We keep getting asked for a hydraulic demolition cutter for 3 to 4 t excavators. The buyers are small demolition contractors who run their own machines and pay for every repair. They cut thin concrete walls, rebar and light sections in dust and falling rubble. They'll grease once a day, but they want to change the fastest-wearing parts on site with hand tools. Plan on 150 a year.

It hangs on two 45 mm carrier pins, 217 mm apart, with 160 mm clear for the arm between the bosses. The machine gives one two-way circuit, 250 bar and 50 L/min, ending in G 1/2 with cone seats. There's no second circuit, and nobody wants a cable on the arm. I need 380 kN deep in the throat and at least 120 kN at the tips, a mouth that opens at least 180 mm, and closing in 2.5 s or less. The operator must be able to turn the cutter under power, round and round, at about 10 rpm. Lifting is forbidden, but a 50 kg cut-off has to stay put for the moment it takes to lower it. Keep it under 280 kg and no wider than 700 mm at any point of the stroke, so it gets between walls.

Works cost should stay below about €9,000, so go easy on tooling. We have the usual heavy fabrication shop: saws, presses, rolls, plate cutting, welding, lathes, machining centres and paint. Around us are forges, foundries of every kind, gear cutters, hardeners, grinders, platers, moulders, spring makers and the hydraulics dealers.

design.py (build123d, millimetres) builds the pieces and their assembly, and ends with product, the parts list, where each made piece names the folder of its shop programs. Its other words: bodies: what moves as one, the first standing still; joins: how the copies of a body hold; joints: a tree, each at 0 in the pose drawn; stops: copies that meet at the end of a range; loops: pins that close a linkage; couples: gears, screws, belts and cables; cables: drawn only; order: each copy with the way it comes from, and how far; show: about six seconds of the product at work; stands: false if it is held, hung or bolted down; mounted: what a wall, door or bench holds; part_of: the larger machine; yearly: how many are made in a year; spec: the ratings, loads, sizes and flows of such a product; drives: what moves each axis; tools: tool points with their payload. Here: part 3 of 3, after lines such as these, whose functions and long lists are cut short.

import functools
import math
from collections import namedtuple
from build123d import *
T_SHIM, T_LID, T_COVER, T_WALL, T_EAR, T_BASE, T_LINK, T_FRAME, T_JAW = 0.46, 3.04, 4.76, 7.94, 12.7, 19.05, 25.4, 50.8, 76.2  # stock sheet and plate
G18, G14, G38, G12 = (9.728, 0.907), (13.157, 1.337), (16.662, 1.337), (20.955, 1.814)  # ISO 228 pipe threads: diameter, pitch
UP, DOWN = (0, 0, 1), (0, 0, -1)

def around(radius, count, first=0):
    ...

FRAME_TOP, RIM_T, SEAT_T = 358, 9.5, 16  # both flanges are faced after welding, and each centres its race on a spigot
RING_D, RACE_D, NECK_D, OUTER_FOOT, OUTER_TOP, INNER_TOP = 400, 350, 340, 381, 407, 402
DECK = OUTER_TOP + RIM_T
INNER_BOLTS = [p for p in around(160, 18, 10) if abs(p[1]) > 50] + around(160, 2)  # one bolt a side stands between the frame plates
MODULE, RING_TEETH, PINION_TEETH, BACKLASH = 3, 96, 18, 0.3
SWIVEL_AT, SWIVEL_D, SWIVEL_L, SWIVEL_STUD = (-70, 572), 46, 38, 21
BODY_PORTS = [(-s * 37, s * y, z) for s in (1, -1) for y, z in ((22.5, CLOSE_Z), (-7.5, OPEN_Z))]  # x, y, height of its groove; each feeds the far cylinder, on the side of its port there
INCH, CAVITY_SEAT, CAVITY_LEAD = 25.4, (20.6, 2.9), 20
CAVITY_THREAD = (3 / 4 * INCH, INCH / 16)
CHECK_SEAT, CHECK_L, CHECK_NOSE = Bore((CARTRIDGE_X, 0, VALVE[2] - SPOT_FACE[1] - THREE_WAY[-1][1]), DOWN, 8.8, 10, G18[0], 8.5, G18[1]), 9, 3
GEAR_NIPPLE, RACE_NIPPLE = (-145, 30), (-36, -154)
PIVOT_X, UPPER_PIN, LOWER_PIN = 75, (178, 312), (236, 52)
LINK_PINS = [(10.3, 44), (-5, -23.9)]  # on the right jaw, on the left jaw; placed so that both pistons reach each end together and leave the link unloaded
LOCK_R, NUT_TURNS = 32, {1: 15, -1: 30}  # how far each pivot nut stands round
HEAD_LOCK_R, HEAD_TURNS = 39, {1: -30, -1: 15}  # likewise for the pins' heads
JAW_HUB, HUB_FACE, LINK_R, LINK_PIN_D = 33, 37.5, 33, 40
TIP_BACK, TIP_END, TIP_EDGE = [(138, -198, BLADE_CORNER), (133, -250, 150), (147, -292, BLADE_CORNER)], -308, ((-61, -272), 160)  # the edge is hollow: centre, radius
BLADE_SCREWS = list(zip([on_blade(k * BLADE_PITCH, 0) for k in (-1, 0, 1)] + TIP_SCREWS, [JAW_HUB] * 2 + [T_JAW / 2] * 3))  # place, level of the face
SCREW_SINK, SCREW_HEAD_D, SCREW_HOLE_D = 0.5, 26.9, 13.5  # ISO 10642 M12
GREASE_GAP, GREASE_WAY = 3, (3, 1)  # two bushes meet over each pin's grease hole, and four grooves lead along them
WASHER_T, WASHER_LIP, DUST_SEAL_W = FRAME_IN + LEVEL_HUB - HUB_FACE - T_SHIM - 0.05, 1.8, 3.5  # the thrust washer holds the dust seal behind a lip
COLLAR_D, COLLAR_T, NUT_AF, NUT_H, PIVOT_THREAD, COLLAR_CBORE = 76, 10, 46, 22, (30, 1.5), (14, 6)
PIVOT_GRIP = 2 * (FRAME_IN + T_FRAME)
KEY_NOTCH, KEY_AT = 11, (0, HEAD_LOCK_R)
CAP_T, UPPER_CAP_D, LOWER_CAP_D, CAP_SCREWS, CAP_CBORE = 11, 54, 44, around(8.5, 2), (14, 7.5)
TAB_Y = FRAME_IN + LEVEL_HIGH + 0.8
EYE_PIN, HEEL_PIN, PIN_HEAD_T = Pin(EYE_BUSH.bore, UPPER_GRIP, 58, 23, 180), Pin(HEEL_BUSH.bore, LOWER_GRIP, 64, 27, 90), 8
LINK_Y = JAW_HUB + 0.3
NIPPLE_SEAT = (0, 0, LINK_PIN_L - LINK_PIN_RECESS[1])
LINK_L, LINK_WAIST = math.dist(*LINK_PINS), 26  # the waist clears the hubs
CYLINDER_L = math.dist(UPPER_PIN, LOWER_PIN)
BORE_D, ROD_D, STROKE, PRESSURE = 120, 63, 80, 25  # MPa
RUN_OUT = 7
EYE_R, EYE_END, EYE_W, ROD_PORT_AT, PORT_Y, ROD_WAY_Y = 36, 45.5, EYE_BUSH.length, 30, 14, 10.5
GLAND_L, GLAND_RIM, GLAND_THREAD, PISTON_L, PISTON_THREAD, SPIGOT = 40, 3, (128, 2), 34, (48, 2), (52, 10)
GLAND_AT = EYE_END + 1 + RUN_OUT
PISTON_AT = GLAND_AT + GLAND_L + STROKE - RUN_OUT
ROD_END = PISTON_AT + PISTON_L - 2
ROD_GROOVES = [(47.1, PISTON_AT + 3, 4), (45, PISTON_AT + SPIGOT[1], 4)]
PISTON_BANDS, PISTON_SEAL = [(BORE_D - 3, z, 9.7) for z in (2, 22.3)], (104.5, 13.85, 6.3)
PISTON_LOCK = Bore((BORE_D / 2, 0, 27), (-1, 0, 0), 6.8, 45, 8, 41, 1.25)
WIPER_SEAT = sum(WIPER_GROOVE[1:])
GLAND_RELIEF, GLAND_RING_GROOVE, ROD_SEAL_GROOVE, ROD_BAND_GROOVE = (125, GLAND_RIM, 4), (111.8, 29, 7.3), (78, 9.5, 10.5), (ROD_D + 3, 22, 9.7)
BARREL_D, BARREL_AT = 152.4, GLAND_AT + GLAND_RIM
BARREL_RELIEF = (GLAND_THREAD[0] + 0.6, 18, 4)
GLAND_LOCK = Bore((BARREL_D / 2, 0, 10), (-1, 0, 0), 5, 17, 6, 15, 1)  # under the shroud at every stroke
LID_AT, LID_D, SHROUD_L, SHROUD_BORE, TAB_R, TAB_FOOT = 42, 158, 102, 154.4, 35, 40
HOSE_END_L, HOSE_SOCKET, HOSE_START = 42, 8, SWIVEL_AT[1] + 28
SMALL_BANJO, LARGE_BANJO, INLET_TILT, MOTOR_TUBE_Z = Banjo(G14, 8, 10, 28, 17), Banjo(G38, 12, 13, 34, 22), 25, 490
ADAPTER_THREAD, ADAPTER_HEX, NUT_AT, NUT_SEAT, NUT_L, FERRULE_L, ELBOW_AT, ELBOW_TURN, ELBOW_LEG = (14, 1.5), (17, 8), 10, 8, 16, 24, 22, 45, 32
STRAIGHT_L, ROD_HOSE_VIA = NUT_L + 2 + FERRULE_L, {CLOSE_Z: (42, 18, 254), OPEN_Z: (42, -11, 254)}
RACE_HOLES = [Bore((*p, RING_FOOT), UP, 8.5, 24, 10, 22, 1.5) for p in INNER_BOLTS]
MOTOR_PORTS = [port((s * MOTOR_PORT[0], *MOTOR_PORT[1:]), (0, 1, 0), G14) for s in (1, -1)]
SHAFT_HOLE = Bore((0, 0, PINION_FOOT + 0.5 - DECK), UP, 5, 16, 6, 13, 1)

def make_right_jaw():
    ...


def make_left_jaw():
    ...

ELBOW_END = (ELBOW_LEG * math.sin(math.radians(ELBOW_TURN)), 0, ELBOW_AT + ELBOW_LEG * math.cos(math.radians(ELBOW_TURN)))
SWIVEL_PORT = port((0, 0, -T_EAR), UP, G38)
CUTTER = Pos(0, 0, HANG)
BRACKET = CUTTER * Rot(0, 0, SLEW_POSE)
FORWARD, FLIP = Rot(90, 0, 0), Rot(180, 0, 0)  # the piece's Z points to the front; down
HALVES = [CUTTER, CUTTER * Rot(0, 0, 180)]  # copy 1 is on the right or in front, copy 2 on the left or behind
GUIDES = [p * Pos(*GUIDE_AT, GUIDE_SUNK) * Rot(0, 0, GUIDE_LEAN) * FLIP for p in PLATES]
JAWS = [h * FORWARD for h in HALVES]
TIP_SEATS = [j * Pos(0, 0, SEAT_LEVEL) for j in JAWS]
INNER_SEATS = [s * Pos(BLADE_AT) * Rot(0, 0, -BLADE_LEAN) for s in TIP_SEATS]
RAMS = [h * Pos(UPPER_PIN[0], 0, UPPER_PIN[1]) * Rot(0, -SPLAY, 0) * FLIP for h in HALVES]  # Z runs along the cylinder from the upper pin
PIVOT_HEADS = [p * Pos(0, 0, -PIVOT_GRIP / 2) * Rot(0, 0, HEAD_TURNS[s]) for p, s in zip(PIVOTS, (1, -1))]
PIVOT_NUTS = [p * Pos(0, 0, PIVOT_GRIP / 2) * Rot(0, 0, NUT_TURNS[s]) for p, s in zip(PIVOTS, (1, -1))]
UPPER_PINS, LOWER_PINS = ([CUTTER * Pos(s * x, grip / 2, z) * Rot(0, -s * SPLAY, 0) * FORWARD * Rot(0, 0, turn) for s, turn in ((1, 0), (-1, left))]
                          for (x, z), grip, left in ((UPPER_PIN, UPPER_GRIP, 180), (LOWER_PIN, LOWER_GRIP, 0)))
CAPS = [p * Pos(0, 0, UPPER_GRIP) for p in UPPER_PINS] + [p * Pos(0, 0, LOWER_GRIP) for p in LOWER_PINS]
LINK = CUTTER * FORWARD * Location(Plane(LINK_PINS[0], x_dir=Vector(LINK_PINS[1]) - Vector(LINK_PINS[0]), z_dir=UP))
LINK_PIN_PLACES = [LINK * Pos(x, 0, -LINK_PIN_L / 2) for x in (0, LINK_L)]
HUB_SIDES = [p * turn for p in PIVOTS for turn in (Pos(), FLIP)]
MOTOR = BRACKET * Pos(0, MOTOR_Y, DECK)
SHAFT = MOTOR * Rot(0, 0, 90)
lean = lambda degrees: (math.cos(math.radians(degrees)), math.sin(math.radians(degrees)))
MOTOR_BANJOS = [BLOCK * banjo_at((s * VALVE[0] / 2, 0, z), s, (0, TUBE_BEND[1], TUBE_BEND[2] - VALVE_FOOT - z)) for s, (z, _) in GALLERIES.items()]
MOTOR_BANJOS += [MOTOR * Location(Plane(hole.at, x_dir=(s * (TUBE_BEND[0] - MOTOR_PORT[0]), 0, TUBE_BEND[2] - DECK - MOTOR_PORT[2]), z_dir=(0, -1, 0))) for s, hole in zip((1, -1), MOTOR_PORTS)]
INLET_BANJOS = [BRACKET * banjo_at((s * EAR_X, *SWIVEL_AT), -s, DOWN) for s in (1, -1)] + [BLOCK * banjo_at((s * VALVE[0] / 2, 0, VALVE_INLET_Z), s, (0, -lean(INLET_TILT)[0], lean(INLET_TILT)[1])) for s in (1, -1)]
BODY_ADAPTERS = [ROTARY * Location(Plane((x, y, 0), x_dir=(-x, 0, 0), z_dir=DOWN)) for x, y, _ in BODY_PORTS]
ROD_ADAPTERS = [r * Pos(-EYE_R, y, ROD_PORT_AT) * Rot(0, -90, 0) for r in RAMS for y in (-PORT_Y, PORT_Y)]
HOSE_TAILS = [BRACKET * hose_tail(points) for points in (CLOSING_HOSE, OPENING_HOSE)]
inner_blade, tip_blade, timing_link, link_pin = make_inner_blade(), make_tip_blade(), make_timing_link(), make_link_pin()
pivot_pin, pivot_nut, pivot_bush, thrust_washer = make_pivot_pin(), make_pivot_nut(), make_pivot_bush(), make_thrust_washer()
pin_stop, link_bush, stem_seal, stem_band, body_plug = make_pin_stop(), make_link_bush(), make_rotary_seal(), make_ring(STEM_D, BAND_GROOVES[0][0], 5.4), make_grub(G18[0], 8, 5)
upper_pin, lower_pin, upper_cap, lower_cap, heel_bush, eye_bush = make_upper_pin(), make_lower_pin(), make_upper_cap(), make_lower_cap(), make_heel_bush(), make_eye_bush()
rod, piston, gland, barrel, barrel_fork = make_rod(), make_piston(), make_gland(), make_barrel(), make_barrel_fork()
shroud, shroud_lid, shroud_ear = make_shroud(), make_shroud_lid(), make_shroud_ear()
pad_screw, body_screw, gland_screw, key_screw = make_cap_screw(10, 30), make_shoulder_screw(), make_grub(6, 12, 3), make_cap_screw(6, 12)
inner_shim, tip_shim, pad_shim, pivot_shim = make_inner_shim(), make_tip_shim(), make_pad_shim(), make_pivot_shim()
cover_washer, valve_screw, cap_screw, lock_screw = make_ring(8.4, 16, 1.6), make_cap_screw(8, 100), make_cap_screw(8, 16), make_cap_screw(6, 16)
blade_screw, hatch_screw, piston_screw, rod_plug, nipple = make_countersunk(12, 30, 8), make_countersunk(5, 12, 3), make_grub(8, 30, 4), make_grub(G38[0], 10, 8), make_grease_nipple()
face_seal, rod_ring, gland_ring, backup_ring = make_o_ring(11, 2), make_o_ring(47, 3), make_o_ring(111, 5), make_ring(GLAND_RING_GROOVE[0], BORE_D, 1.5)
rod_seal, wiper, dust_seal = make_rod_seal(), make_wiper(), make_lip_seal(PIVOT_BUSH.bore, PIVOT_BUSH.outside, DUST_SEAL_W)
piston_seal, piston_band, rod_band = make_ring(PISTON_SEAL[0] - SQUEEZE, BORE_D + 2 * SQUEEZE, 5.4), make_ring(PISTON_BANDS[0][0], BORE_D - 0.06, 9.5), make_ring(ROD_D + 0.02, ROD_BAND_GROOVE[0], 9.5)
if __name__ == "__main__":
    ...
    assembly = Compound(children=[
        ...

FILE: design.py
        JAWS[0] * make_right_jaw(),  # Right jaw-1
        JAWS[1] * make_left_jaw(),  # Left jaw-1
        *[s * inner_shim for s in INNER_SEATS],  # Inner shim
        *[s * tip_shim for s in TIP_SEATS],  # Tip shim
        *[s * Pos(0, 0, T_SHIM) * inner_blade for s in INNER_SEATS],  # Inner blade
        *[s * Pos(0, 0, T_SHIM) * tip_blade for s in TIP_SEATS],  # Tip blade
        *[j * Pos(*at, SCREW_SINK - face) * FLIP * blade_screw for j in JAWS for at, face in BLADE_SCREWS],  # Blade screw
        *[p * Pos(0, 0, GREASE_GAP / 2) * pivot_bush for p in HUB_SIDES],  # Pivot bush
        *[p * Pos(0, 0, HUB_FACE + T_SHIM + WASHER_T - WASHER_LIP - DUST_SEAL_W) * dust_seal for p in HUB_SIDES],  # Dust seal
        *[p * Pos(0, 0, HUB_FACE + T_SHIM) * thrust_washer for p in HUB_SIDES],  # Thrust washer
        *[p * Pos(0, 0, HUB_FACE) * pivot_shim for p in HUB_SIDES],  # Pivot shim
        *[j * Pos(LOWER_PIN) * turn * Pos(0, 0, GREASE_GAP / 2) * heel_bush for j in JAWS for turn in (Pos(), FLIP)],  # Heel bush
        *[LINK * Pos(x, 0, -JAW_HUB) * link_bush for x in (0, LINK_L)],  # Link bush
        *[LINK * turn * Pos(0, 0, LINK_Y + T_LINK) * FLIP * timing_link for turn in (Pos(), FLIP)],  # Timing link
        *[p * link_pin for p in LINK_PIN_PLACES],  # Link pin
        *[p * pivot_pin for p in PIVOT_HEADS],  # Pivot pin
        *[p * pivot_nut for p in PIVOT_NUTS],  # Pivot nut
        *[p * Pos(*at, COLLAR_T - COLLAR_CBORE[1]) * lock_screw for places, r in (([h * FLIP for h in PIVOT_HEADS], HEAD_LOCK_R), (PIVOT_NUTS, LOCK_R)) for p in places for at in around(r, 6)],  # Lock screw
        *[p * Pos(KEY_AT) * FLIP * key_screw for p in PIVOT_HEADS],  # Key screw
        *[r * rod for r in RAMS],  # Rod
        *[r * FORWARD * Pos(0, 0, -EYE_W / 2) * eye_bush for r in RAMS],  # Eye bush
        *[r * Pos(0, ROD_WAY_Y, ROD_END) * rod_plug for r in RAMS],  # Rod plug
        *[r * Pos(0, 0, ROD_GROOVES[0][1] + 2) * rod_ring for r in RAMS],  # Rod O-ring
        *[r * Pos(0, 0, PISTON_AT) * piston for r in RAMS],  # Piston
        *[r * Pos(PISTON_THREAD[0] / 2 + 30, 0, PISTON_AT + PISTON_LOCK.at[2]) * Rot(0, 90, 0) * piston_screw for r in RAMS],  # Piston screw
        *[r * Pos(0, 0, PISTON_AT + PISTON_SEAL[1] + 0.45) * piston_seal for r in RAMS],  # Piston seal
        *[r * Pos(0, 0, PISTON_AT + z + 0.1) * piston_band for r in RAMS for _, z, _ in PISTON_BANDS],  # Piston band
        *[r * Pos(0, 0, GLAND_AT) * gland for r in RAMS],  # Gland
        *[r * Pos(0, 0, GLAND_AT + WIPER_SEAT) * FLIP * wiper for r in RAMS],  # Wiper
        *[r * Pos(0, 0, GLAND_AT + ROD_SEAL_GROOVE[1] + 0.25) * rod_seal for r in RAMS],  # Rod seal
        *[r * Pos(0, 0, GLAND_AT + ROD_BAND_GROOVE[1] + 0.1) * rod_band for r in RAMS],  # Rod band
        *[r * Pos(0, 0, GLAND_AT + GLAND_RING_GROOVE[1]) * backup_ring for r in RAMS],  # Backup ring
        *[r * Pos(0, 0, GLAND_AT + GLAND_RING_GROOVE[1] + 4.4) * gland_ring for r in RAMS],  # Gland O-ring
        *[r * Pos(0, 0, BARREL_AT) * barrel for r in RAMS],  # Barrel
        *[r * Pos(GLAND_THREAD[0] / 2 + 12, 0, BARREL_AT + GLAND_LOCK.at[2]) * Rot(0, 90, 0) * gland_screw for r in RAMS],  # Gland screw
        *[r * Pos(0, 0, CYLINDER_L) * FLIP * Rot(0, 0, turn) * barrel_fork for r, turn in zip(RAMS, (0, 180))],  # Barrel fork
        *[r * Pos(0, 0, LID_AT + T_LID) * shroud for r in RAMS],  # Shroud

        *[r * Pos(0, 0, LID_AT) * shroud_lid for r in RAMS],  # Shroud lid
        *[r * Pos(0, y, 0) * FORWARD * shroud_ear for r in RAMS for y in (-TAB_Y, TAB_Y + T_WALL)],  # Shroud ear
        *[p * upper_pin for p in UPPER_PINS],  # Upper pin
        *[p * lower_pin for p in LOWER_PINS],  # Lower pin
        *[p * upper_cap for p in CAPS[:2]],  # Upper cap
        *[p * lower_cap for p in CAPS[2:]],  # Lower cap
        *[p * Pos(*at, CAP_T - CAP_CBORE[1]) * cap_screw for p in CAPS for at in CAP_SCREWS],  # Cap screw
        *[p * Pos(0, 0, -COLLAR_T) * FLIP * nipple for p in PIVOT_HEADS],  # Grease nipple
        *[p * Pos(0, 0, -PIN_HEAD_T) * FLIP * nipple for p in UPPER_PINS + LOWER_PINS],  # Grease nipple
        *[p * Pos(NIPPLE_SEAT) * nipple for p in LINK_PIN_PLACES],  # Grease nipple
        *[p * nipple for p in (BRACKET * Pos(*GEAR_NIPPLE, DECK), CUTTER * Pos(*RACE_NIPPLE, FRAME_TOP) * FLIP)],  # Grease nipple
    ])


# ---- The product
def copies(name, *numbers):
    return [f"{name}-{n}" for n in numbers]


def first(name, count):
    return copies(name, *range(1, count + 1))


def spot(place, *point):
    return list((place * Pos(*point)).position)


def heading(place, *way):
    return list((place * Pos(*way)).position - place.position)


def made(name, material, finish, **more):
    return {name: {"folder": name.lower().replace(" ", "_"), "material": material, "finish": finish, **more}}


def sold(name, bought, material, finish, grams, *threads, **more):
    return {name: {"bought": bought, "material": material, "finish": finish, "grams": grams, **({"threads": list(threads)} if threads else {}), **more}}


def thread(male, size, start, end):
    return {"male": male, "d": size[0], "pitch": size[1], "from": list(start), "to": list(end)}


def thread_of(hole):
    return thread(False, (hole.tap, hole.pitch), hole.at, [a + b * hole.tap_depth for a, b in zip(hole.at, hole.along)])


def put(names, way, travel, place=CUTTER):
    return {"put": [names] if isinstance(names, str) else names, "from": heading(place, *way), "travel": travel}


def lowered(names, *moves):
    """Into the bracket from above, and then by these moves, listed from their place outward."""
    return {"put": names, "path": [heading(BRACKET, *move) for move in (*moves, (0, 0, 330))]}


def group(name, *steps):
    return {"group": name, "steps": list(steps)}


def stretched(*names):
    return {"put": list(names), "in_place": "opened"}  # whole rings are stretched or folded into their grooves


def line(d, finish, *stations):
    """An inner hose or tube from one fitting to another; a station is a body, a place, a point and the line's heading there."""
    return {"d": d, "finish": finish, "through": [[body, spot(place, *point), heading(place, *way)] for body, place, point, way in stations]}


def tube(size, start, end):
    return line(size.tube, ZINC, *[("bracket", place, (size.leg, 0, size.out), way) for place, way in ((start, RIGHT), (end, LEFT))])


def rod_hose(k):
    across, down = lean(90 - ELBOW_TURN)
    return line(12, "black rubber", ("frame", BODY_ADAPTERS[k] * Pos(0, 0, NUT_AT), ELBOW_END, (across, 0, down)), ("frame", HALVES[k // 2], ROD_HOSE_VIA[BODY_PORTS[k][2]], RIGHT),
                (f"{SIDES[k // 2 + 1]} rod", ROD_ADAPTERS[k], (0, 0, NUT_AT + STRAIGHT_L), DOWN))


S235, S355, CAST, WEAR, ALLOY, C45, CASE, BRONZE, STAINLESS = "mild steel S235", "structural steel S355", "cast steel", "wear steel 450 HB", "alloy steel 42CrMo4", "steel C45", "case-hardening steel 16MnCr5", "phosphor bronze", "stainless steel 304"
GREY, DARK, PHOSPHATED, BLACK, ZINC, BRIGHT = "#5d544b paint", "#504f4c paint", "#6f685f steel", "blackened steel", "zinc steel", "bright steel"
RING = "four-point ball slewing ring 400 x 283 x 33, internal gear module 3, 96 teeth, sealed"
ORBIT = "compact orbital hydraulic motor 50 cm3, two-bolt flange 80, 16 mm keyed shaft, G 1/4 side ports, high-pressure shaft seal, 62 N m, 84 N m at 140 bar"
HOSES = {"Closing": "hydraulic hose assembly DN10, 2 x G 1/2 swivel, 730 mm, 330 bar, with wire guard", "Opening": "hydraulic hose assembly DN10, 2 x G 1/2 swivel, 715 mm, 330 bar, with wire guard"}
SIDES, SIDE_PLATES = {1: "right", 2: "left"}, ["Frame plate-1", "Rear plate-1"]
PUSH = PRESSURE * math.pi / 4 * BORE_D**2  # N
SLEW_RATIO = RING_TEETH / PINION_TEETH
FRONT, REAR, RIGHT, LEFT = (0, -1, 0), (0, 1, 0), (1, 0, 0), (-1, 0, 0)
male_port = lambda size: thread(True, size, (0, 0, 0), (0, 0, -11))


def jaw_angle(run):
    heel, frame = math.dist(LOWER_PIN, (PIVOT_X, 0)), math.dist(UPPER_PIN, (PIVOT_X, 0))
    corner = lambda length: math.acos((heel**2 + frame**2 - length**2) / (2 * heel * frame))
    return math.degrees(corner(CYLINDER_L + run) - corner(CYLINDER_L))


OPEN, SHUT = -RUN_OUT, STROKE - RUN_OUT
STEM_SEALS = [f"{name} stem seal" for name in ("Lower", "Middle", "Upper")]
CARTRIDGES = {"Holding valve": ("pilot-operated poppet valve, upper side to nose, tight both ways until 30 bar stand on its lower side", 150),
              "Sequence valve": ("poppet sequence valve, nose to lower side, spring vented to air, set to 210 bar, regulated to 2.7 L/min", 180), "Relief valve": ("two-way cross-port relief valve, set to 140 bar", 140)}


def cylinder_steps(n):
    """One cylinder, built and tested on the bench."""
    one, ram = lambda name: f"{name}-{n}", RAMS[n - 1]
    return group(
        one("cylinder"),
        group(one("gland"), {"put": [one("Gland")]}, stretched(one("Rod seal"), one("Rod band"), one("Wiper"), one("Backup ring")), stretched(one("Gland O-ring"))),
        group(one("piston"), {"put": [one("Piston")]}, stretched(one("Piston seal"), f"Piston band-{2 * n - 1}")),
        group(one("barrel"), {"put": [one("Barrel fork")]}, put(one("Barrel"), DOWN, 30, ram)),
        group(one("shroud"), {"put": [one("Shroud lid")]}, put(one("Shroud"), UP, 30, ram), put(copies("Shroud ear", 2 * n - 1, 2 * n), DOWN, 30, ram)),
        {"put": [one("Rod")]}, put(one("Eye bush"), FRONT, 80), put(one("Rod plug"), UP, 20, ram), put("@" + one("gland"), UP, 170, ram), stretched(one("Rod O-ring")),
        put("@" + one("piston"), UP, 50, ram), put(one("Piston screw"), RIGHT, 50, ram), stretched(f"Piston band-{2 * n}"), put("@" + one("barrel"), UP, 170, ram), put(one("Gland screw"), RIGHT, 20, ram),
        put("@" + one("shroud"), DOWN, 200, ram), put(copies("Adapter", 2 * n + 3, 2 * n + 4), LEFT, 20, ram), put(copies("Rod hose end", 2 * n - 1, 2 * n), LEFT, 20, ram))


def jaw_steps(n):
    jaw, name = JAWS[n - 1], SIDES[n]
    return group(
        f"{name} jaw", {"put": [f"{name.title()} jaw-1"]}, *[step for k, way, back in ((2 * n - 1, FRONT, REAR), (2 * n, REAR, FRONT)) for step in (
            put(f"Pivot bush-{k}", way, 50), put(f"Pivot shim-{k}", way, 40), group(f"washer-{k}", {"put": [f"Thrust washer-{k}"]}, put(f"Dust seal-{k}", back, 15)), put(f"@washer-{k}", way, 40))],
        put(f"Heel bush-{2 * n - 1}", UP, 40, jaw), put(f"Heel bush-{2 * n}", DOWN, 40, jaw), put(f"Link bush-{n}", FRONT, 80),
        *[put(f"{piece}-{n}", UP, 60, jaw) for piece in ("Inner shim", "Tip shim", "Inner blade", "Tip blade")],
        put(copies("Blade screw", *range(5 * n - 4, 5 * n + 1)), DOWN, 40, jaw))


def cover_steps(name, bolts, way):
    return [put(name, way, 240, BRACKET), *[step for numbers, out in bolts for step in (put(copies("Cover washer", *numbers), out, 10, BRACKET), put(copies("Cover bolt", *numbers), out, 25, BRACKET))]]


product = {
    "name": "Hydraulic demolition cutter, 3 to 4 t class",
    "yearly": 150,
    "pieces": {
        **made("Upper flange", S355, DARK), **made("Ear", S355, DARK), **made("Lock boss", S355, DARK), **made("Pin boss", S355, DARK), **made("Front wall", S235, DARK), **made("Rear wall", S235, DARK),
        **made("Top cover", S235, DARK), **made("Rear cover", S235, DARK), **made("Side cover", S235, DARK),
        **made("Pinion", ALLOY, BLACK), **made("Stem", C45, "chrome"), **made("Rotary body", "ductile iron", BLACK), **made("Valve block", C45, ZINC),
        **made("Lower flange", WEAR, GREY), **made("Frame plate", WEAR, GREY), **made("Web", S355, GREY), **made("Lug", CAST, GREY), **made("Pin stop", S355, GREY), **made("Hatch", S235, GREY), **made("Guide pad", BRONZE, "bronze"),
        **made("Right jaw", WEAR, GREY), **made("Left jaw", WEAR, GREY),
        **made("Inner blade", ALLOY, "#7d7770 steel"), **made("Tip blade", ALLOY, "#7d7770 steel"),  # hardened through, and tempered to stay tough under shock
        **made("Inner shim", STAINLESS, BRIGHT), **made("Tip shim", STAINLESS, BRIGHT), **made("Pad shim", STAINLESS, BRIGHT), **made("Pivot shim", STAINLESS, BRIGHT),
        **made("Timing link", WEAR, BLACK), **made("Link pin", ALLOY, BRIGHT),
        **made("Pivot pin", ALLOY, PHOSPHATED, threads=[thread(True, PIVOT_THREAD, (0, 0, PIVOT_GRIP + 2), (0, 0, PIVOT_GRIP + NUT_H))]),
        **made("Pivot nut", ALLOY, "#6f685f paint", threads=[thread(False, PIVOT_THREAD, (0, 0, 0), (0, 0, NUT_H))]),
        **made("Pivot bush", CASE, BRIGHT), **made("Heel bush", CASE, BRIGHT), **made("Eye bush", CASE, BRIGHT), **made("Link bush", CASE, BRIGHT), **made("Thrust washer", BRONZE, "bronze"),
        **made("Rod", ALLOY, "chrome", threads=[thread(True, PISTON_THREAD, (0, 0, PISTON_AT + SPIGOT[1] + 4), (0, 0, ROD_END))]),
        **made("Piston", ALLOY, BRIGHT, threads=[thread(False, PISTON_THREAD, (0, 0, SPIGOT[1] + 3), (0, 0, PISTON_L))]),
        **made("Gland", C45, BLACK, threads=[thread(True, GLAND_THREAD, (0, 0, GLAND_RIM + 4), (0, 0, 22))]),
        **made("Barrel", S355, GREY, threads=[thread(False, GLAND_THREAD, (0, 0, 0), (0, 0, BARREL_RELIEF[1]))]),
        **made("Barrel fork", CAST, GREY), **made("Shroud", S355, GREY), **made("Shroud lid", S235, GREY), **made("Shroud ear", S355, GREY),
        **made("Upper pin", ALLOY, PHOSPHATED), **made("Lower pin", ALLOY, PHOSPHATED), **made("Upper cap", C45, GREY), **made("Lower cap", C45, GREY), **made("Rear plate", WEAR, GREY),
        **sold("Outer race", RING, ALLOY, "#6f685f paint", 5200), **sold("Inner race", RING, ALLOY, BLACK, 5750, *map(thread_of, RACE_HOLES)), **sold("Race seal", RING, "rubber NBR", "black rubber", 12),
        **sold("Ball row", RING, "bearing steel 100Cr6", BRIGHT, 640),
        **sold("Motor case", ORBIT, "cast iron", "black paint", 2300, *map(thread_of, MOTOR_PORTS)), **sold("Motor shaft", ORBIT, ALLOY, BRIGHT, 160, thread_of(SHAFT_HOLE)),
        **sold("Key", "parallel key DIN6885 A 5 x 5 x 16, steel 42CrMo4, quenched and tempered", ALLOY, BRIGHT, 3), **sold("Pinion washer", "extra large washer ISO7094 M6, 22 x 2, zinc steel", S235, ZINC, 5.4),
        **{k: v for name, (kind, grams) in CARTRIDGES.items() for k, v in sold(
            name, f"SAE 08 cartridge with its seals, 350 bar: {kind}", C45, ZINC, grams, thread(True, CAVITY_THREAD, (0, 0, -CAVITY_SEAT[1]), (0, 0, -11))).items()},
        **sold("Check valve", "screw-in check valve G 1/8 with its O-ring, hexagon socket 5, free flow toward its nose, 10 L/min, 500 bar", C45, BRIGHT, 4, thread(True, G18, (0, 0, CHECK_L), (0, 0, CHECK_NOSE))),
        **sold("Small banjo", "banjo fitting G 1/4 for 8 mm tube, with hollow bolt, seals, cutting ring and nut, 315 bar", C45, ZINC, 90, male_port(G14)),
        **sold("Large banjo", "banjo fitting G 3/8 for 12 mm tube, with hollow bolt, seals, cutting ring and nut, 315 bar", C45, ZINC, 150, male_port(G38)),
        **sold("Adapter", "male stud adapter G 1/4 to M14 x 1.5, with seal, 400 bar", C45, ZINC, 32, male_port(G14), thread(True, ADAPTER_THREAD, (0, 0, ADAPTER_HEX[1]), (0, 0, NUT_AT + NUT_SEAT))),
        **sold("Rod hose end", "straight hose end for DN6 hose, swivel nut M14 x 1.5, 400 bar", C45, ZINC, 48, thread(False, ADAPTER_THREAD, (0, 0, 0), (0, 0, NUT_SEAT))),
        **sold("Body hose end", "45 degree hose end for DN6 hose, swivel nut M14 x 1.5, 400 bar", C45, ZINC, 55, thread(False, ADAPTER_THREAD, (0, 0, 0), (0, 0, NUT_SEAT))),
        **sold("Swivel elbow", "hydraulic swivel elbow M27 x 2, G 3/8 inside, G 1/2 stud, 350 bar", C45, "#6f685f paint", 540, thread(True, (27, 2), (0, 0, 0), (0, 0, -T_EAR)), thread_of(SWIVEL_PORT),
               thread(True, G12, (0, HOSE_START - SWIVEL_AT[1], SWIVEL_STUD), (0, HOSE_START - SWIVEL_AT[1] + 10, SWIVEL_STUD))),
        **{k: v for name, bought in HOSES.items() for k, v in {
            **sold(f"{name} hose end", bought, C45, ZINC, 100, thread(False, G12, (0, 0, 0), (0, 0, 11))), **sold(f"{name} hose", bought, "rubber with wire braid", "black rubber", 280, flexible=True),
            **sold(f"{name} hose guard", bought, "spring steel", ZINC, 260, flexible=True)}.items()},
        **sold("Warning sign", "warning sign 102 x 92 x 0.5, stainless steel, four 9 mm holes, printed: keep clear of a held cut-off", STAINLESS, "#d9a514 paint", 36),
        **sold("Hose plug", "blanking plug G 1/2, steel, hexagon head 22", C45, ZINC, 70, thread(True, G12, (0, 0, 0), (0, 0, -10))),
        **sold("Rod plug", "taper screw plug DIN906 R3/8, steel, hexagon socket 8", S235, BLACK, 14, thread(True, G38, (0, 0, 0), (0, 0, -10))),  # set with sealant; drawn parallel
        **sold("Body plug", "taper screw plug DIN906 R1/8, steel, hexagon socket 5", S235, BLACK, 3.5, thread(True, G18, (0, 0, 0), (0, 0, -8))),  # likewise
        **sold("Grease nipple", "grease nipple M10x1, DIN 71412 A, straight", ZINC, ZINC, 6.1, thread(True, (10, 1), (0, 0, 0), (0, 0, -5.5))),
        **sold("Rod seal", "twin-lip U-cup 63 x 78 x 10 for a hydraulic rod, TPU, 400 bar", "TPU", "blue", 16), **sold("Wiper", "snap-in rod wiper 63 x 71 x 5/7 for ISO 6195 A, polyurethane", "TPU", "blue", 5.4),
        **sold("Dust seal", "pin dust seal 65 x 71 x 3.5, polyurethane", "TPU", "blue", 2.8), **sold("Piston seal", "double-acting piston seal for a 120 x 104.5 x 6.3 groove, NBR, 400 bar", "rubber NBR", "black rubber", 28),
        **{k: v for name, size, grams in (("Piston band", "117 x 120 x 9.5", 7), ("Rod band", "63 x 66 x 9.5", 3.7), ("Stem band", "40 x 43 x 5.4", 1.4)) for k, v in sold(
            name, f"split guide ring {size}, fabric-reinforced phenolic, for 100 MPa", "phenolic laminate", "brown plastic", grams, flexible=True).items()},
        **{k: v for name in STEM_SEALS for k, v in sold(name, "double-acting rotary swivel seal 40 x 51 x 4.2, polyurethane slide ring on an O-ring, 400 bar", "TPU", "blue", 3.4).items()},
        **sold("Backup ring", "split backup ring 112 x 120 x 1.5", "PTFE", "white plastic", 5, flexible=True),
        **{name: {"bought": size, "material": "rubber NBR"} for name, size in {"Face seal": "ORING 11x2", "Rod O-ring": "ORING 47x3", "Gland O-ring": "ORING 111x5"}.items()},  # 90 Shore A
        **sold("Body screw", "shoulder screw 8 x 10, M6, ISO 7379, 12.9", "alloy steel 12.9", BLACK, 11.1, thread(True, (6, 1), (0, 0, -2.6), (0, 0, -11))),
        **sold("Pinion bolt", "hexagon bolt M6 x 12, 10.9, with threadlocker patch DIN 267-27", "bolt steel 23MnB4", BLACK, 5, thread(True, (6, 1), (0, 0, 0), (0, 0, -12))),
        # The other screws and nuts are of class 10.9 or better, and are set with medium threadlocker
        **{name: {"bought": size, "finish": "#55514c steel"} for name, size in {
            "Cover washer": "ISO7089 M8", "Cover bolt": "ISO4017 M8x16", "Ring bolt": "ISO4017 M10x50", "Ring nut": "ISO4032 M10", "Race bolt": "ISO4017 M10x35",
            "Motor screw": "ISO4762 M8x20", "Pad screw": "ISO4762 M10x30", "Valve screw": "ISO4762 M8x100", "Cap screw": "ISO4762 M8x16", "Lock screw": "ISO4762 M6x16", "Key screw": "ISO4762 M6x12",
            "Hatch screw": "ISO10642 M5x12", "Blade screw": "ISO10642 M12x30", "Piston screw": "ISO4026 M8x30", "Gland screw": "ISO4026 M6x12"}.items()},
    },
    "bodies": {  # the rotary body floats by 1 mm
        "bracket": ["Upper flange-1"],
        "pinion": ["Motor shaft-1", "Key-1", "Pinion-1", "Pinion washer-1", "Pinion bolt-1"],
        "frame": ["Inner race-1", "Ball row-1", "Race seal-1", "Lower flange-1", "Rotary body-1", *first("Race bolt", len(INNER_BOLTS)), *first("Body screw", 2), *SIDE_PLATES, *first("Web", 3), *first("Pin stop", 2),
                  *[f"{name}-1" for name in STEM_SEALS], *first("Stem band", 2), *first("Body plug", 4), *first("Adapter", 4), *first("Body hose end", 4),
                  *first("Lug", 4), *first("Hatch", 2), *first("Hatch screw", 10), *first("Guide pad", 2), *first("Pad screw", 4), *first("Pivot pin", 2), *first("Pivot nut", 2), *first("Lock screw", 24), *first("Key screw", 2),
                  *first("Pad shim", 2), *first("Upper pin", 2), *first("Upper cap", 2), *first("Cap screw", 4), *first("Grease nipple", 4), "Grease nipple-10"],
        "link": [*first("Timing link", 2), *first("Link pin", 2), *copies("Grease nipple", 7, 8)],
        **{f"{side} jaw": [f"{side.title()} jaw-1", f"Inner blade-{n}", f"Tip blade-{n}", f"Inner shim-{n}", f"Tip shim-{n}", f"Link bush-{n}", *copies("Blade screw", *range(5 * n - 4, 5 * n + 1)),
                           *[c for name in ("Pivot bush", "Dust seal", "Pivot shim", "Thrust washer", "Heel bush") for c in copies(name, 2 * n - 1, 2 * n)]] for n, side in SIDES.items()},
        **{f"{side} rod": [*[f"{name}-{n}" for name in ("Rod", "Eye bush", "Rod plug", "Rod O-ring", "Piston", "Piston screw", "Piston seal", "Shroud", "Shroud lid")],
                           *[c for name in ("Piston band", "Shroud ear", "Rod hose end") for c in copies(name, 2 * n - 1, 2 * n)], *copies("Adapter", 2 * n + 3, 2 * n + 4)] for n, side in SIDES.items()},
        **{f"{side} barrel": [*[f"{name}-{n}" for name in ("Barrel", "Barrel fork", "Gland", "Wiper", "Rod seal", "Rod band", "Backup ring", "Gland O-ring", "Gland screw", "Lower pin", "Lower cap")],
                              *copies("Cap screw", 2 * n + 3, 2 * n + 4), f"Grease nipple-{n + 4}"] for n, side in SIDES.items()},
    },
    "joins": [  # all welds are MAG
        *[[c, "Upper flange-1", "weld"] for c in ("Ear-1", "Ear-2", "Front wall-1", "Rear wall-1")], *[[w, e, "weld"] for w in ("Front wall-1", "Rear wall-1") for e in first("Ear", 2)],
        *[[b, "Ear-1", "weld"] for b in first("Lock boss", 2)], *[[b, "Ear-2", "weld"] for b in first("Pin boss", 2)],
        *[[p, c, "weld"] for p in SIDE_PLATES for c in ("Lower flange-1", *first("Web", 3))], *[[w, "Web-3", "weld"] for w in first("Web", 2)], *[[f"Lug-{k + 1}", SIDE_PLATES[k // 2], "weld"] for k in range(4)],
        *[[stop, "Rear plate-1", "weld"] for stop in first("Pin stop", 2)],
        *[[end, f"{name} hose-1", "crimp"] for name in HOSES for end in first(f"{name} hose end", 2)],
        *[[p, k, "press"] for p in first("Link pin", 2) for k in first("Timing link", 2)],
        *[join for n, side in SIDES.items() for join in (
            [f"Barrel-{n}", f"Barrel fork-{n}", "weld"], [f"Shroud-{n}", f"Shroud lid-{n}", "weld"], *[[e, f"Shroud lid-{n}", "weld"] for e in copies("Shroud ear", 2 * n - 1, 2 * n)],
            [f"Eye bush-{n}", f"Rod-{n}", "press"],
            *[[b, f"{side.title()} jaw-1", "press"] for b in (f"Link bush-{n}", *copies("Heel bush", 2 * n - 1, 2 * n), *copies("Pivot bush", 2 * n - 1, 2 * n))],
            *[[f"Dust seal-{k}", f"Thrust washer-{k}", "press"] for k in (2 * n - 1, 2 * n)])],
    ],
    "joints": [
        {"name": "slew", "type": "hinge", "on": "bracket", "moves": "frame", "at": spot(CUTTER, 0, 0, OUTER_FOOT), "axis": [0, 0, 1]},
        {"name": "slew motor", "type": "hinge", "on": "bracket", "moves": "pinion", "at": spot(MOTOR, 0, 0, 0), "axis": [0, 0, 1]},
        *[joint for n, side in SIDES.items() for joint in (
            {"name": f"{side} jaw", "type": "hinge", "on": "frame", "moves": f"{side} jaw", "at": spot(JAWS[n - 1], PIVOT_X, 0, 0), "axis": heading(HALVES[n - 1], *REAR), "range": [jaw_angle(OPEN), jaw_angle(SHUT)]},
            {"name": f"{side} swing", "type": "hinge", "on": "frame", "moves": f"{side} rod", "at": spot(RAMS[n - 1], 0, 0, 0), "axis": heading(HALVES[n - 1], *REAR)},
            {"name": f"{side} stroke", "type": "slide", "on": f"{side} rod", "moves": f"{side} barrel", "at": spot(RAMS[n - 1], 0, 0, PISTON_AT), "axis": heading(RAMS[n - 1], *UP), "range": [OPEN, SHUT]})],
        {"name": "link", "type": "hinge", "on": "right jaw", "moves": "link", "at": spot(LINK, 0, 0, 0), "axis": [0, 1, 0]},
    ],
    "stops": [{"joint": f"{side} stroke", "at": end, "between": [f"Piston-{n}", f"{other}-{n}"]} for n, side in SIDES.items() for end, other in ((OPEN, "Barrel fork"), (SHUT, "Gland"))],
    "loops": [*[{"between": [f"{side} barrel", f"{side} jaw"], "at": spot(JAWS[n - 1], *LOWER_PIN, 0), "axis": [0, 1, 0]} for n, side in SIDES.items()],
              {"between": ["link", "left jaw"], "at": spot(LINK, LINK_L, 0, 0), "axis": [0, 1, 0]}],
    "couples": [{"follows": "slew motor", "drive": "slew", "ratio": SLEW_RATIO, "between": ["Pinion-1", "Inner race-1"]}],
    # There is no brake: the slew valve holds the head with up to 590 N m, and the carrier's valve holds the jaws. Both cylinders hang on that one valve
    "drives": [{"joint": "slew", "by": ["Motor case-1", "Motor shaft-1"], "rated": 320, "peak": 440, "speed": 60},
               *[{"joint": f"{side} stroke", "by": [f"Piston-{n}", f"Barrel-{n}"], "rated": round(0.95 * PUSH, -3), "peak": round(PUSH - 500, -3), "speed": 37} for n, side in SIDES.items()]],
    "tools": [{"on": f"Tip blade-{n}", "at": spot(JAWS[n - 1], 96, TIP_END, 0), "payload_kg": 25} for n in SIDES],  # a cutter has no lifting rating: this is a cut-off of 50 kg between the tips
    # Supply: the carrier's two-way circuit, 25 MPa and 50 L/min; there is nothing electric. Its pedal valve is the stop: centred, it traps the oil.
    # Closing line: right hose, swivel elbow, tube 12 x 1.5, valve block, stem, lower groove, two DN6 hoses, open drilling of each rod, full-bore chambers.
    # Opening line: left hose, swivel elbow, tube 12 x 1.5, valve block, stem, upper groove, two DN6 hoses, plugged drilling of each rod, ring chambers.
    # Slew: the cutter has only these two hoses, so its head turns one way, fed from the opening line. The sequence valve opens at 210 bar, when the pistons
    # have reached their stops or have stalled at 172 kN. It meters 2.7 L/min through tubes 8 x 1.5 and the motor, and pilots the holding valve open to the closing line.
    # Otherwise both are shut. A blow that raises 140 bar sends the oil through the relief valve to the motor's other port, so that the motor stays full.
    # A twist on the head can pilot the holding valve open during a cut; the check valve behind it lets oil pass only from the motor to the closing line.
    # The DN6 hoses are of the compact kind (SAE 100R19, 280 bar, least bend radius 50). The tubes go in once the banjos at both ends are in
    "cables": [*[tube(LARGE_BANJO, *INLET_BANJOS[k::2]) for k in range(2)], *[tube(SMALL_BANJO, *MOTOR_BANJOS[k::2]) for k in range(2)], *[rod_hose(k) for k in range(4)]],
    "order": [  # bracket, frame, barrels and shrouds are finished and painted straight after welding, and the shims are chosen at a trial fitting
        {"put": ["Upper flange-1"]}, put(first("Ear", 2), UP, 30), put(first("Lock boss", 2), LEFT, 60, BRACKET), put(first("Pin boss", 2), RIGHT, 60, BRACKET), put(["Front wall-1", "Rear wall-1"], UP, 320),
        put(["Outer race-1", "Inner race-1", "Ball row-1", "Race seal-1"], DOWN, 50), put(first("Ring bolt", 16), DOWN, 60), put(copies("Ring nut", 1, 2, 3, *range(7, 17)), UP, 20),
        lowered(copies("Ring nut", 4, 5, 6), (0, 0, 20), (0, -60, 0)), put("Grease nipple-9", UP, 20),
        group("frame", {"put": ["Frame plate-1"]}, put(first("Web", 2), REAR, 30), put("Web-3", REAR, 80), put("Rear plate-1", REAR, 30), put("Lower flange-1", UP, 30), put(copies("Lug", 1, 2), FRONT, 30), put(copies("Lug", 3, 4), REAR, 30),
              put(first("Pin stop", 2), REAR, 30),
              group("rotary joint", {"put": ["Rotary body-1"]}, stretched(*[f"{name}-1" for name in STEM_SEALS]), stretched(*first("Stem band", 2)),
                    put(copies("Body plug", 1, 2), LEFT, 15), put(copies("Body plug", 3, 4), RIGHT, 15), put(first("Adapter", 4), DOWN, 20)),
              put("@rotary joint", UP, 80), put(first("Body screw", 2), UP, 45)),
        put("@frame", DOWN, 60), put(first("Race bolt", len(INNER_BOLTS)), DOWN, 40), put("Grease nipple-10", DOWN, 20), put("Stem-1", UP, 420),
        group("valve", {"put": ["Valve block-1"]}, put(first("Face seal", 2), DOWN, 10), put("Check valve-1", UP, 60), put([f"{name}-1" for name in CARTRIDGES], UP, 50),
              put(["Small banjo-1", "Large banjo-3"], RIGHT, 20, BRACKET), put(["Small banjo-2", "Large banjo-4"], LEFT, 20, BRACKET)),
        lowered(["@valve"], (0, 0, 25), (0, 80, 0)), put(first("Valve screw", 4), UP, 110),
        group("motor", {"put": ["Motor case-1", "Motor shaft-1"]}, put("Key-1", RIGHT, 15, SHAFT), put("Pinion-1", DOWN, 35), put("Pinion washer-1", DOWN, 10), put("Pinion bolt-1", DOWN, 30)),
        lowered(["@motor"]), lowered(first("Motor screw", 2)), put(copies("Small banjo", 3, 4), FRONT, 20, BRACKET),
        put("Swivel elbow-1", RIGHT, 30, BRACKET), put("Swivel elbow-2", LEFT, 30, BRACKET), put("Large banjo-1", LEFT, 20, BRACKET), put("Large banjo-2", RIGHT, 20, BRACKET),
        group("jaws", jaw_steps(1), jaw_steps(2), {"put": ["Timing link-2"]}, put(first("Link pin", 2), FRONT, 30), put("@left jaw", FRONT, 110), put("@right jaw", FRONT, 110), put("Timing link-1", FRONT, 30),
              put(copies("Grease nipple", 7, 8), FRONT, 30)),
        {"put": ["@jaws"], "path": [[-LINK_PINS[0][0], 0, -30], [0, 0, -220]]},  # the link's upper eye passes midway between the lands
        put(first("Key screw", 2), REAR, 20), put(first("Pivot pin", 2), REAR, 210), put(first("Lock screw", 12), REAR, 25), put(first("Pivot nut", 2), FRONT, 30), put(copies("Lock screw", *range(13, 25)), FRONT, 25),
        *[step for n, way in ((1, FRONT), (2, REAR)) for step in (*[put(f"{piece}-{n}", FRONT, 70, GUIDES[n - 1]) for piece in ("Pad shim", "Guide pad")], put(copies("Pad screw", 2 * n - 1, 2 * n), way, 40))],
        *[step for n in SIDES for step in (cylinder_steps(n), put(f"@cylinder-{n}", RIGHT, 200, RAMS[n - 1]))],
        put(first("Upper pin", 2) + first("Lower pin", 2), REAR, 140), put(first("Upper cap", 2) + first("Lower cap", 2), FRONT, 20), put(first("Cap screw", 8), FRONT, 30), put(first("Grease nipple", 6), REAR, 20),
        # Each cylinder brings its two hoses along; their free ends are screwed on through the hatches
        *[{"put": copies("Body hose end", *pair), "path": [[0, 0, -12], [0, way, 0]]} for pair, way in (((1, 4), 100), ((2, 3), -100))],
        *[step for n, way in ((1, FRONT), (2, REAR)) for step in (put(f"Hatch-{n}", way, 60), put(copies("Hatch screw", *range(5 * n - 4, 5 * n + 1)), way, 20))],
        *cover_steps("Rear cover-1", [(range(5, 9), REAR)], REAR), put("Side cover-1", RIGHT, 240, BRACKET), *cover_steps("Warning sign-1", [(range(9, 13), RIGHT)], RIGHT), put("Side cover-2", LEFT, 240, BRACKET), *cover_steps("Warning sign-2", [(range(13, 17), LEFT)], LEFT),
        *cover_steps("Top cover-1", [((1, 2), FRONT), ((3, 4), UP)], UP),
        *[step for n, name in enumerate(HOSES, 1) for step in (put([*first(f"{name} hose end", 2), f"{name} hose-1", f"{name} hose guard-1"], UP, 20), put(f"Hose plug-{n}", DOWN, 20, HOSE_TAILS[n - 1]))],
    ],
    "show": [{"move": {"right stroke": SHUT}, "seconds": 2}, {"move": {"right stroke": OPEN}, "seconds": 2.2}, {"move": {"slew": 90}, "seconds": 1.6}, {"move": {"right stroke": SHUT}, "seconds": 2.2},
             {"move": {"right stroke": OPEN}, "seconds": 2.2}, {"move": {"slew": 180}, "seconds": 1.6}],
    "stands": False, "mounted": first("Lock boss", 2) + first("Pin boss", 2), "part_of": "excavator",
    "spec": {
        "grams": 250000,
        "flows": [{"of": "hydraulic oil", "bar": 10 * PRESSURE, "in": spot(ram, 3 - EYE_R, y, ROD_PORT_AT), "out": spot(ram, *chamber), "bore": 5}
                  for ram in RAMS for y, chamber in ((-PORT_Y, (0, -ROD_WAY_Y, ROD_END + 1)), (PORT_Y, (0, ROD_D / 2 + 10, PISTON_AT - 5)))],
        "work": [{"drive": "right stroke", "by": "fluid", "out": "right jaw", "travel": 27, "newtons": 42e6, "rated": round(PUSH, -3)}],  # 380 kN at the throat, 110 below the pivots
        "loads": [{"in": barrel, "bar": 10 * PRESSURE} for barrel in first("Barrel", 2)],
    },
}
